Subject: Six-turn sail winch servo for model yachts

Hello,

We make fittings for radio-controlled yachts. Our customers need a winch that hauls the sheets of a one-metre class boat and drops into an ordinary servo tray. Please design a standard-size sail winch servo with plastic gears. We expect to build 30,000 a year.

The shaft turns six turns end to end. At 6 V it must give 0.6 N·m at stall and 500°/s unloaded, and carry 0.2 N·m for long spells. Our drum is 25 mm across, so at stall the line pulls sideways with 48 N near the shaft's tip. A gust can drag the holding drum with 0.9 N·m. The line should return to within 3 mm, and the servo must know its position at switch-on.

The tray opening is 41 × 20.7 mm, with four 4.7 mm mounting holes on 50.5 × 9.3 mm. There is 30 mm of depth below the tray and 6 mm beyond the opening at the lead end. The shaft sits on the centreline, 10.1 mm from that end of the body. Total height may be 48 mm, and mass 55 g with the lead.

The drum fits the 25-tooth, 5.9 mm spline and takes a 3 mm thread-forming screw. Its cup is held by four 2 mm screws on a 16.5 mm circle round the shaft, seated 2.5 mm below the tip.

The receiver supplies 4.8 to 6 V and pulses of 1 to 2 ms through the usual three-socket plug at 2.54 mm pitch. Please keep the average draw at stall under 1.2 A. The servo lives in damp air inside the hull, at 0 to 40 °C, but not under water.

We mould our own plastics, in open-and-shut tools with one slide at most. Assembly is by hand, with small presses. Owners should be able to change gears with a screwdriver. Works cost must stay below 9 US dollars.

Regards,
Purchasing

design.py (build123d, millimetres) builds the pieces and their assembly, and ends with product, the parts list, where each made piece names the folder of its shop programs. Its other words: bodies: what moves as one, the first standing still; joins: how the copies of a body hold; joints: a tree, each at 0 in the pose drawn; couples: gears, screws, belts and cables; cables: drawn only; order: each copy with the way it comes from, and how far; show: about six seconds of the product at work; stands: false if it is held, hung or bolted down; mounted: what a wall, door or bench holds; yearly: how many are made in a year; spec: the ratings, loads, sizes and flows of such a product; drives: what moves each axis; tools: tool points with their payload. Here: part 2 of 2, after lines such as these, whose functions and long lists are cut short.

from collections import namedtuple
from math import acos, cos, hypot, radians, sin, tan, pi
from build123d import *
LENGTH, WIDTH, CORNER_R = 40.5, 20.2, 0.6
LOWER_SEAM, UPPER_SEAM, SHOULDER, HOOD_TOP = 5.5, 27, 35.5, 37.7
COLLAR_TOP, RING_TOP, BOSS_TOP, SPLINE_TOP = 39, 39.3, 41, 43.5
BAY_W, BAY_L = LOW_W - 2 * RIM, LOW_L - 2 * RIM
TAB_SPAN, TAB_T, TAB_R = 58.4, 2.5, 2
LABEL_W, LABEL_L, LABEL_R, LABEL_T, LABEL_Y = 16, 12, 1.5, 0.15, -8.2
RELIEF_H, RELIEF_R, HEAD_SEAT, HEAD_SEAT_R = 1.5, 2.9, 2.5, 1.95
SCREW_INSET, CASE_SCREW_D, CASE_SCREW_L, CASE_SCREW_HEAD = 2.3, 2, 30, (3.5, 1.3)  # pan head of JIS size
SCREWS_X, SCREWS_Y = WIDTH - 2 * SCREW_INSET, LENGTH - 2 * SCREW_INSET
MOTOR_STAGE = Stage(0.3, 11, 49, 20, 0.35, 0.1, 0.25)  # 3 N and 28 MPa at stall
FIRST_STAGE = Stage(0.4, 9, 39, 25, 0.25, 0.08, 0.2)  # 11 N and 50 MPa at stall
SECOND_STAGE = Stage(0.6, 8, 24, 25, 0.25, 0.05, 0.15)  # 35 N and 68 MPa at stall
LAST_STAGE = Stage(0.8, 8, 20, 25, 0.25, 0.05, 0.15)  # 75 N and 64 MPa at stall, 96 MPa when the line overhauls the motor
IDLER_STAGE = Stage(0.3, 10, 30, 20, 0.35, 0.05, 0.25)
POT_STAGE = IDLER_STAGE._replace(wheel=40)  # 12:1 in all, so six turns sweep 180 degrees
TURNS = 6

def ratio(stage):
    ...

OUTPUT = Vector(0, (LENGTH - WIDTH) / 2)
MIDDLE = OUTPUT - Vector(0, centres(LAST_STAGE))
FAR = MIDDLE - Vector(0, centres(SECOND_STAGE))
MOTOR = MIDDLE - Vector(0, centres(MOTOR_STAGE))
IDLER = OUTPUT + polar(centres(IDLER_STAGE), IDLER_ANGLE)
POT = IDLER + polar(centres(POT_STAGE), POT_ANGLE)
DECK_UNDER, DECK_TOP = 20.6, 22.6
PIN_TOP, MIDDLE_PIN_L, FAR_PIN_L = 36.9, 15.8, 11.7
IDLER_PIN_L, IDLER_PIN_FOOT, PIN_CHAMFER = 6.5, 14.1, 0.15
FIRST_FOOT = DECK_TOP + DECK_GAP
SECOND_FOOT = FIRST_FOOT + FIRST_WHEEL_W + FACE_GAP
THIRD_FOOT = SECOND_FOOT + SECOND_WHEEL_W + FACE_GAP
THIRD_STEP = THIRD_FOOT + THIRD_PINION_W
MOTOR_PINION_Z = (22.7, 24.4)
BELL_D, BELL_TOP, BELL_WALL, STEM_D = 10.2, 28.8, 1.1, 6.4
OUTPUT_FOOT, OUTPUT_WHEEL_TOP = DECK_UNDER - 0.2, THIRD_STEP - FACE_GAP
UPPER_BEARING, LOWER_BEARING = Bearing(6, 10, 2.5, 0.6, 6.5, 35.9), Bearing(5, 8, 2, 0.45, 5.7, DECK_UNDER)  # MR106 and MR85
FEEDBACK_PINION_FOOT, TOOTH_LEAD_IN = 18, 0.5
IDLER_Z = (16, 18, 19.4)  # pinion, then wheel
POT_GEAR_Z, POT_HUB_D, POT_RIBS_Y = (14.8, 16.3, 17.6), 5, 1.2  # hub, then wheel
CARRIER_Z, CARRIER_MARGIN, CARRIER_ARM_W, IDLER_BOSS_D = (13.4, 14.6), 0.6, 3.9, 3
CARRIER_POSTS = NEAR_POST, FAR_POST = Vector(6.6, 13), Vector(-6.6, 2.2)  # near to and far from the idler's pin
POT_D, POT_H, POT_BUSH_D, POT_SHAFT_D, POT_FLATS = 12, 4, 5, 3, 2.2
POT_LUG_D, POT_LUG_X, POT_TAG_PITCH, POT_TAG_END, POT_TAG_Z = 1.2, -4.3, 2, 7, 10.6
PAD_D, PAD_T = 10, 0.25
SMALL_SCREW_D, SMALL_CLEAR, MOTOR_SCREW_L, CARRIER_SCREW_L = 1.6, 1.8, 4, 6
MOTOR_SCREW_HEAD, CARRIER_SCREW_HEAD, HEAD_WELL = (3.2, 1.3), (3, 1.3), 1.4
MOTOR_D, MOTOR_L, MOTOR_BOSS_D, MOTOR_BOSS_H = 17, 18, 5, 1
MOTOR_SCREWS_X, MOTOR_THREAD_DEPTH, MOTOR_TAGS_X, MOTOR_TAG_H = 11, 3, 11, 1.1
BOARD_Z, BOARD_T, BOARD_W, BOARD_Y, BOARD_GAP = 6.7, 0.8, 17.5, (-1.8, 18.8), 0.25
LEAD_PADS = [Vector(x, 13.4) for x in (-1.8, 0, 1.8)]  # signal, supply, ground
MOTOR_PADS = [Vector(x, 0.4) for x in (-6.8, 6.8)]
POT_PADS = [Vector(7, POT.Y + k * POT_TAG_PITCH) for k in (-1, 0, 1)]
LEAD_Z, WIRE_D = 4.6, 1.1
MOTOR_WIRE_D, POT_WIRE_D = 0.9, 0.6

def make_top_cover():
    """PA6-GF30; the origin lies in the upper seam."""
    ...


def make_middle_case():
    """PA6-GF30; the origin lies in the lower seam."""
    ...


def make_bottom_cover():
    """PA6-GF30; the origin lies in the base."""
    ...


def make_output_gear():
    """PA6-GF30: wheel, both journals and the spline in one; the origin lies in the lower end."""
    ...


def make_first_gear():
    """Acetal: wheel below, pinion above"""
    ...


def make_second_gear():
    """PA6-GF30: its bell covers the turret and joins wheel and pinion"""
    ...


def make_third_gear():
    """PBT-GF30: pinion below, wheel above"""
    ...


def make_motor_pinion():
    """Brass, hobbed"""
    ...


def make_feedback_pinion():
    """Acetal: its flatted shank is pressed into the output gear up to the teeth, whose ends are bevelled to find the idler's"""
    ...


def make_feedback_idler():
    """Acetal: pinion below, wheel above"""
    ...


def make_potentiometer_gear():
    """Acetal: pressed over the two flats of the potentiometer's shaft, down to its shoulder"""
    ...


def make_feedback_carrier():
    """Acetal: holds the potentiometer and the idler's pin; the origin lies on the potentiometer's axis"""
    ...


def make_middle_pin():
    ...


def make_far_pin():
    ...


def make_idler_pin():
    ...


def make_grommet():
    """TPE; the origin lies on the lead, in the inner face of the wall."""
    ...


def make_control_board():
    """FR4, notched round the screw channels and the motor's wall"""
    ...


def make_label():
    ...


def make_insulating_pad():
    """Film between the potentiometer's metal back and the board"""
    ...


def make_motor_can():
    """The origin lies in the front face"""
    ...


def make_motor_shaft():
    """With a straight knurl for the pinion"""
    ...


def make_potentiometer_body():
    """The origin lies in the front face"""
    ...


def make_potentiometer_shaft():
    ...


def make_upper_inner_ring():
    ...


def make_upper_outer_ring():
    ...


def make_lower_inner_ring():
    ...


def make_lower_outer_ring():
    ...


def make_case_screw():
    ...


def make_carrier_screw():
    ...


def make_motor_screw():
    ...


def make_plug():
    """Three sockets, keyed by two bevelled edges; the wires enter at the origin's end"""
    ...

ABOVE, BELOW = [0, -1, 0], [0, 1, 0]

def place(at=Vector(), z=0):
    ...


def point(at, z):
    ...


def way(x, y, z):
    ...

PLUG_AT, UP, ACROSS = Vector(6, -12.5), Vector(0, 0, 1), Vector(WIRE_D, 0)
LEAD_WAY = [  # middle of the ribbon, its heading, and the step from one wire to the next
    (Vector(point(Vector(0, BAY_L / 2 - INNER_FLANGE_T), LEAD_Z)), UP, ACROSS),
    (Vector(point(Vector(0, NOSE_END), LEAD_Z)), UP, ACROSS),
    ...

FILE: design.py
if __name__ == "__main__":
    case_screw, motor_screw, carrier_screw = make_case_screw(), make_motor_screw(), make_carrier_screw()
    assembly = Compound(children=[
        place(z=LOWER_SEAM) * make_middle_case(),  # Middle case-1
        place(z=UPPER_SEAM) * make_top_cover(),  # Top cover-1
        place() * make_bottom_cover(),  # Bottom cover-1
        place(OUTPUT, OUTPUT_FOOT) * make_output_gear(),  # Output gear-1
        place(MIDDLE, THIRD_FOOT) * make_third_gear(),  # Third gear-1
        place(FAR, SECOND_FOOT) * make_second_gear(),  # Second gear-1
        place(MIDDLE, FIRST_FOOT) * make_first_gear(),  # First gear-1
        place(MOTOR, MOTOR_PINION_Z[0]) * Rot(0, 0, 90) * make_motor_pinion(),  # Motor pinion-1
        place(MIDDLE, PIN_TOP - MIDDLE_PIN_L) * make_middle_pin(),  # Middle pin-1
        place(FAR, PIN_TOP - FAR_PIN_L) * make_far_pin(),  # Far pin-1
        place(OUTPUT, UPPER_BEARING.z) * make_upper_inner_ring(),  # Upper inner ring-1
        place(OUTPUT, UPPER_BEARING.z) * make_upper_outer_ring(),  # Upper outer ring-1
        place(OUTPUT, LOWER_BEARING.z) * make_lower_inner_ring(),  # Lower inner ring-1
        place(OUTPUT, LOWER_BEARING.z) * make_lower_outer_ring(),  # Lower outer ring-1
        place(MOTOR, DECK_UNDER) * make_motor_can(),  # Motor can-1
        place(MOTOR, DECK_UNDER) * make_motor_shaft(),  # Motor shaft-1
        place(OUTPUT, FEEDBACK_PINION_FOOT) * make_feedback_pinion(),  # Feedback pinion-1
        place(IDLER, IDLER_Z[0]) * make_feedback_idler(),  # Feedback idler-1
        place(IDLER, IDLER_PIN_FOOT) * make_idler_pin(),  # Idler pin-1
        place(POT, POT_GEAR_Z[0]) * make_potentiometer_gear(),  # Potentiometer gear-1
        place(POT, CARRIER_Z[0]) * make_feedback_carrier(),  # Feedback carrier-1
        place(POT, CARRIER_Z[0]) * make_potentiometer_body(),  # Potentiometer body-1
        place(POT, CARRIER_Z[0]) * make_potentiometer_shaft(),  # Potentiometer shaft-1
        place(POT, CARRIER_Z[0] - POT_H - PAD_T) * make_insulating_pad(),  # Insulating pad-1
        place(z=BOARD_Z) * make_control_board(),  # Control board-1
        place(Vector(0, BAY_L / 2), LEAD_Z) * make_grommet(),  # Grommet-1
        place(Vector(0, LABEL_Y), HOOD_TOP - LABEL_T) * make_label(),  # Label-1
        *[place(z=HEAD_SEAT) * at * Rot(180, 0, 0) * case_screw for at in GridLocations(SCREWS_X, SCREWS_Y, 2, 2)],  # Case screw
        *[place(MOTOR, DECK_TOP) * at * motor_screw for at in GridLocations(MOTOR_SCREWS_X, 0, 2, 1)],  # Motor screw
        *[place(at, DECK_TOP - HEAD_WELL) * carrier_screw for at in CARRIER_POSTS],  # Carrier screw
        Pos(PLUG_AT) * Rot(0, 0, -90) * make_plug(),  # Plug-1
    ])

DC_MOTOR = "brushed DC motor 17 x 18 with varistor, knurled 1.5 mm shaft, 6 V, 13000 rpm, 1.75 A and 6.9 mN m at stall"
POTENTIOMETER = "servo potentiometer 12 mm, 5 kOhm linear, track of 270 degrees, no end stops"
TRAVEL, DRUM_R = TURNS * 360 / 2, 12.5
TAG_Z = DECK_UNDER - MOTOR_L - MOTOR_TAG_H / 2
# The potentiometer's wires lie side by side in a loop along the wall, so that the board lifts out to be soldered
LOOP_X, LOOP_Y, LOOP_Z, LOOP_R = (6.65, 7.5, 8.25), 2.4, 11.4, 2

product = {
    "name": "Six-turn sail winch servo, standard size, plastic gears",
    "yearly": 30000,
    "pieces": {
        "Middle case": {"folder": "middle_case", "material": "PA6-GF30", "finish": "black plastic"},
        "Top cover": {"folder": "top_cover", "material": "PA6-GF30", "finish": "black plastic"},
        "Bottom cover": {"folder": "bottom_cover", "material": "PA6-GF30", "finish": "black plastic"},
        "Output gear": {"folder": "output_gear", "material": "PA6-GF30", "finish": "white plastic"},
        "Third gear": {"folder": "third_gear", "material": "PBT-GF30", "finish": "white plastic"},
        "Second gear": {"folder": "second_gear", "material": "PA6-GF30", "finish": "white plastic"},
        "First gear": {"folder": "first_gear", "material": "acetal (POM)", "finish": "white plastic"},
        "Motor pinion": {"folder": "motor_pinion", "material": "brass C360", "finish": "brass"},
        "Middle pin": {"folder": "middle_pin", "material": "stainless steel 420", "finish": "steel"},
        "Far pin": {"folder": "far_pin", "material": "stainless steel 420", "finish": "steel"},
        "Idler pin": {"folder": "idler_pin", "material": "stainless steel 420", "finish": "steel"},
        "Feedback pinion": {"folder": "feedback_pinion", "material": "acetal (POM)", "finish": "white plastic"},
        "Feedback idler": {"folder": "feedback_idler", "material": "acetal (POM)", "finish": "white plastic"},
        "Potentiometer gear": {"folder": "potentiometer_gear", "material": "acetal (POM)", "finish": "white plastic"},
        "Feedback carrier": {"folder": "feedback_carrier", "material": "acetal (POM)", "finish": "black plastic"},
        "Control board": {"folder": "control_board", "material": "FR4", "finish": "green plastic"},
        "Insulating pad": {"folder": "insulating_pad", "material": "PET", "finish": "white plastic"},
        "Grommet": {"folder": "grommet", "material": "TPE", "finish": "black rubber"},
        "Label": {"folder": "label", "material": "PET", "finish": "#0a84d0 plastic"},
        "Motor can": {"bought": DC_MOTOR, "material": "steel", "finish": "zinc steel", "grams": 16.7, "threads": [
            {"male": False, "d": SMALL_SCREW_D, "pitch": 0.35, "from": [x, 0, 0], "to": [x, 0, -MOTOR_THREAD_DEPTH]} for x in (-MOTOR_SCREWS_X / 2, MOTOR_SCREWS_X / 2)]},
        "Motor shaft": {"bought": DC_MOTOR, "material": "steel", "finish": "steel", "grams": 0.3},
        "Potentiometer body": {"bought": POTENTIOMETER, "material": "steel", "finish": "zinc steel", "grams": 1.5},
        "Potentiometer shaft": {"bought": POTENTIOMETER, "material": "brass", "finish": "brass", "grams": 0.4},
        "Upper inner ring": {"bought": "ball bearing MR106 6x10x2.5, stainless", "material": "stainless steel", "finish": "steel", "grams": 0.2},
        "Upper outer ring": {"bought": "ball bearing MR106 6x10x2.5, stainless", "material": "stainless steel", "finish": "steel", "grams": 0.4},
        "Lower inner ring": {"bought": "ball bearing MR85 5x8x2, stainless", "material": "stainless steel", "finish": "steel", "grams": 0.1},
        "Lower outer ring": {"bought": "ball bearing MR85 5x8x2, stainless", "material": "stainless steel", "finish": "steel", "grams": 0.2},
        "Case screw": {"bought": "thread-forming screw for plastics 2x30, pan head 3.5 x 1.3, stainless", "material": "stainless steel", "finish": "steel", "grams": 0.7, "threads": [
            {"male": True, "d": CASE_SCREW_D, "pitch": -0.8, "from": [0, 0, 0], "to": [0, 0, -CASE_SCREW_L]}]},
        "Carrier screw": {"bought": "TAPPING 1.6x6"},
        "Motor screw": {"bought": "ISO7045 M1.6x4"},
        "Plug": {"bought": "JR servo plug, 3 sockets at 2.54 mm, 3 A", "material": "PA6", "finish": "black plastic", "grams": 0.6},
    },
    "bodies": {
        "case": ["Middle case-1"],
        "output": ["Output gear-1", "Feedback pinion-1", "Upper inner ring-1", "Lower inner ring-1"],
        "third gear": ["Third gear-1"],
        "second gear": ["Second gear-1"],
        "first gear": ["First gear-1"],
        "rotor": ["Motor shaft-1", "Motor pinion-1"],
        "idler": ["Feedback idler-1"],
        "wiper": ["Potentiometer shaft-1", "Potentiometer gear-1"],
    },
    "joins": [
        ["Motor pinion-1", "Motor shaft-1", "press"],
        ["Feedback pinion-1", "Output gear-1", "press"],
        ["Potentiometer gear-1", "Potentiometer shaft-1", "press"],
        ["Upper outer ring-1", "Top cover-1", "press"],
        ["Lower outer ring-1", "Middle case-1", "press"],
        ["Middle pin-1", "Middle case-1", "press"],
        ["Far pin-1", "Middle case-1", "press"],
        ["Idler pin-1", "Feedback carrier-1", "press"],
        ["Potentiometer body-1", "Feedback carrier-1", "snap"],
        ["Insulating pad-1", "Potentiometer body-1", "glue"],
        ["Label-1", "Top cover-1", "glue"],
    ],
    "joints": [
        {"name": "output", "type": "hinge", "on": "case", "moves": "output", "at": point(OUTPUT, OUTPUT_WHEEL_TOP), "axis": ABOVE, "range": [-TRAVEL, TRAVEL]},
        {"name": "third gear", "type": "hinge", "on": "case", "moves": "third gear", "at": point(MIDDLE, THIRD_STEP), "axis": ABOVE},
        {"name": "second gear", "type": "hinge", "on": "case", "moves": "second gear", "at": point(FAR, BELL_TOP), "axis": ABOVE},
        {"name": "first gear", "type": "hinge", "on": "case", "moves": "first gear", "at": point(MIDDLE, SECOND_FOOT), "axis": ABOVE},
        {"name": "rotor", "type": "hinge", "on": "case", "moves": "rotor", "at": point(MOTOR, DECK_UNDER), "axis": ABOVE},
        {"name": "idler", "type": "hinge", "on": "case", "moves": "idler", "at": point(IDLER, IDLER_Z[1]), "axis": ABOVE},
        {"name": "wiper", "type": "hinge", "on": "case", "moves": "wiper", "at": point(POT, CARRIER_Z[0]), "axis": ABOVE},
    ],
    "couples": [
        {"follows": "third gear", "drive": "output", "ratio": -ratio(LAST_STAGE), "between": ["Third gear-1", "Output gear-1"]},
        {"follows": "second gear", "drive": "third gear", "ratio": -ratio(SECOND_STAGE), "between": ["Second gear-1", "Third gear-1"]},
        {"follows": "first gear", "drive": "second gear", "ratio": -ratio(FIRST_STAGE), "between": ["First gear-1", "Second gear-1"]},
        {"follows": "rotor", "drive": "first gear", "ratio": -ratio(MOTOR_STAGE), "between": ["Motor pinion-1", "First gear-1"]},
        {"follows": "idler", "drive": "output", "ratio": -1 / ratio(IDLER_STAGE), "between": ["Feedback idler-1", "Feedback pinion-1"]},
        {"follows": "wiper", "drive": "idler", "ratio": -1 / ratio(POT_STAGE), "between": ["Potentiometer gear-1", "Feedback idler-1"]},
    ],
    # The controller reads the motor's current and holds it to 1.3 A: 5.1 mN m x 145 x 0.82 for friction gives 0.6 N m, and a third of that for good.
    # It also holds duty times motor current, which is the draw from the supply, to 1.1 A.
    # 13000 rpm / 145 gives a turn in 0.67 s, before friction
    "drives": [{"joint": "output", "by": ["Motor can-1", "Motor shaft-1"], "rated": 0.2, "peak": 0.6, "speed": 500, "brake": False}],
    # The rated torque as the pull of a line on a drum of 25 mm
    "tools": [{"on": "Output gear-1", "at": point(OUTPUT + Vector(DRUM_R, 0), SPLINE_TOP), "payload_kg": 1.6}],
    # Supply rail: 4.8 to 6 V from the receiver through the plug and the red and black wires to J1; 0.14 A unloaded, 1 to 1.1 A stalled, pulses of 1.6 A at most.
    # Logic rail: 3.3 V, 5 mA, from regulator U2, for controller U1 and the potentiometer.
    # Command: pulses of 1 to 2 ms on the white wire, through J1 and R1 to U1.
    # Motor: H-bridge Q1 to Q4 (4 A), with separate, interlocked gates and the shunt R2, through the pads M1 and two red wires to its tags.
    # Sensor: the potentiometer RV1 on three wires, wiper in the middle, to U1's converter; R3 makes a wiper off its track read 0 V.
    # There is no brake, fan or stop button: when the pulses cease, or after 3 s of stall, Q2 and Q4 short the motor. U1 goes on reading the wiper,
    # drives back a drum that is pulled past either end of the travel, and remembers the side on which the wiper left its track.
    # Position loop, current limit and stall cut-off are U1's program, loaded through TP1; it is no part of this design
    "cables": [
        *[{"d": WIRE_D, "finish": f"{colour} plastic", "through": [
            ["case", point(pad, BOARD_Z), way(0, 0.9, -1)],
            *[["case", list(at + step * k), list(heading.normalized())] for at, heading, step in LEAD_WAY]]}
          for k, pad, colour in zip((-1, 0, 1), LEAD_PADS, ("white", "red", "black"))],
        *[{"d": MOTOR_WIRE_D, "finish": "red plastic", "through": [
            ["case", point(pad, BOARD_Z), way(0, 0, -1)],
            ["case", point(Vector(side * (MOTOR_TAGS_X / 2 + 0.6), pad.Y - 4.3), TAG_Z), way(-side * 0.15, -1, 0)],
            ["case", point(MOTOR + Vector(side * MOTOR_TAGS_X / 2, 0.15), TAG_Z), way(0, -1, 0)]]}
          for side, pad in zip((-1, 1), MOTOR_PADS)],
        *[{"d": POT_WIRE_D, "finish": f"{colour} plastic", "through": [
            ["case", point(Vector(POT.X + POT_TAG_END, pad.Y), POT_TAG_Z), way(0.6, -0.6, 0.6)],
            ["case", point(Vector(x, pad.Y - 5), LOOP_Z + LOOP_R), way(0, -1, 0)],
            ["case", point(Vector(x, LOOP_Y), LOOP_Z + LOOP_R), way(0, -1, 0)],
            ["case", point(Vector(x, LOOP_Y - LOOP_R), LOOP_Z), way(0, 0, -1)],
            ["case", point(Vector(x, LOOP_Y), LOOP_Z - LOOP_R), way(0, 1, 0)],
            ["case", point(Vector((2 * x + pad.X) / 3, pad.Y - LOOP_R), LOOP_Z - LOOP_R), way((pad.X - x) / 5, 1, 0)],
            ["case", point(pad, BOARD_Z + BOARD_T), way(0, 0, -1)]]}
          for x, pad, colour in zip(LOOP_X, POT_PADS, ("blue", "yellow", "red"))],
    ],
    "order": [
        {"put": ["Middle case-1"]},
        {"group": "motor", "steps": [
            {"put": ["Motor can-1", "Motor shaft-1"]},
            {"put": ["Motor pinion-1"], "from": ABOVE, "travel": 5}]},
        {"put": ["@motor"], "from": BELOW, "travel": 25},
        # Each with a drop of thread lock
        {"put": ["Motor screw-1", "Motor screw-2"], "from": ABOVE, "travel": 10},
        # The wiper is set to the middle of its track
        {"group": "feedback unit", "steps": [
            {"put": ["Feedback carrier-1"]},
            {"put": ["Idler pin-1"], "from": ABOVE, "travel": 10},
            {"put": ["Potentiometer body-1", "Potentiometer shaft-1"], "from": BELOW, "travel": 12},
            {"put": ["Insulating pad-1"], "from": BELOW, "travel": 5},
            {"put": ["Potentiometer gear-1"], "from": ABOVE, "travel": 10},
            {"put": ["Feedback idler-1"], "from": ABOVE, "travel": 10}]},
        {"put": ["@feedback unit"], "from": BELOW, "travel": 20},
        {"put": ["Carrier screw-1", "Carrier screw-2"], "from": ABOVE, "travel": 14},
        {"put": ["Lower inner ring-1", "Lower outer ring-1"], "from": ABOVE, "travel": 10},
        {"put": ["Middle pin-1", "Far pin-1"], "from": ABOVE, "travel": 10},
        {"put": ["First gear-1"], "from": ABOVE, "travel": 15},
        {"put": ["Second gear-1"], "from": ABOVE, "travel": 15},
        {"group": "output shaft", "steps": [
            {"put": ["Output gear-1"]},
            {"put": ["Feedback pinion-1"], "from": BELOW, "travel": 8}]},
        # It slides in by hand, and is turned until the bevelled teeth of the feedback pinion drop into the idler's
        {"put": ["@output shaft"], "from": ABOVE, "travel": 20},
        {"put": ["Third gear-1"], "from": ABOVE, "travel": 18},
        {"group": "cover", "steps": [
            {"put": ["Top cover-1"]},
            {"put": ["Upper inner ring-1", "Upper outer ring-1"], "from": BELOW, "travel": 15}]},
        # Teeth and pins are greased before the cover closes
        {"put": ["@cover"], "from": ABOVE, "travel": 20},
        # The potentiometer's wires are soldered to the board outside the case, the motor's to its tags once the board lies in.
        # Grommet and plug are already on the lead and come with the board; they are listed one by one
        {"put": ["Control board-1"], "from": BELOW, "travel": 8},
        {"put": ["Grommet-1"], "from": BELOW, "travel": 8},
        {"put": ["Plug-1"], "from": BELOW, "travel": 25},
        {"put": ["Bottom cover-1"], "from": BELOW, "travel": 8},
        {"put": [f"Case screw-{k}" for k in range(1, 5)], "from": BELOW, "travel": 35},
        {"put": ["Label-1"], "from": ABOVE, "travel": 8},
    ],
    "show": [
        {"move": {"output": TRAVEL}, "seconds": 2.2, "steady": True},
        {"move": {"output": -TRAVEL}, "seconds": 4.4, "steady": True},
    ],
    "stands": False,
    "mounted": ["Top cover-1"],
    # The servo weighs 45 to 50 g with its lead; the loads are the stall torque and the line's pull that goes with it
    "spec": {
        "grams": 45, "size": [WIDTH, SPLINE_TOP, TAB_SPAN], "volts": 6, "watts": 6,
        "loads": [{"joint": "output", "newton_metres": 0.6}, {"on": "Output gear-1", "newtons": 48, "way": [0, 0, -1], "at": point(OUTPUT, SPLINE_TOP - 1)}],
    },
}
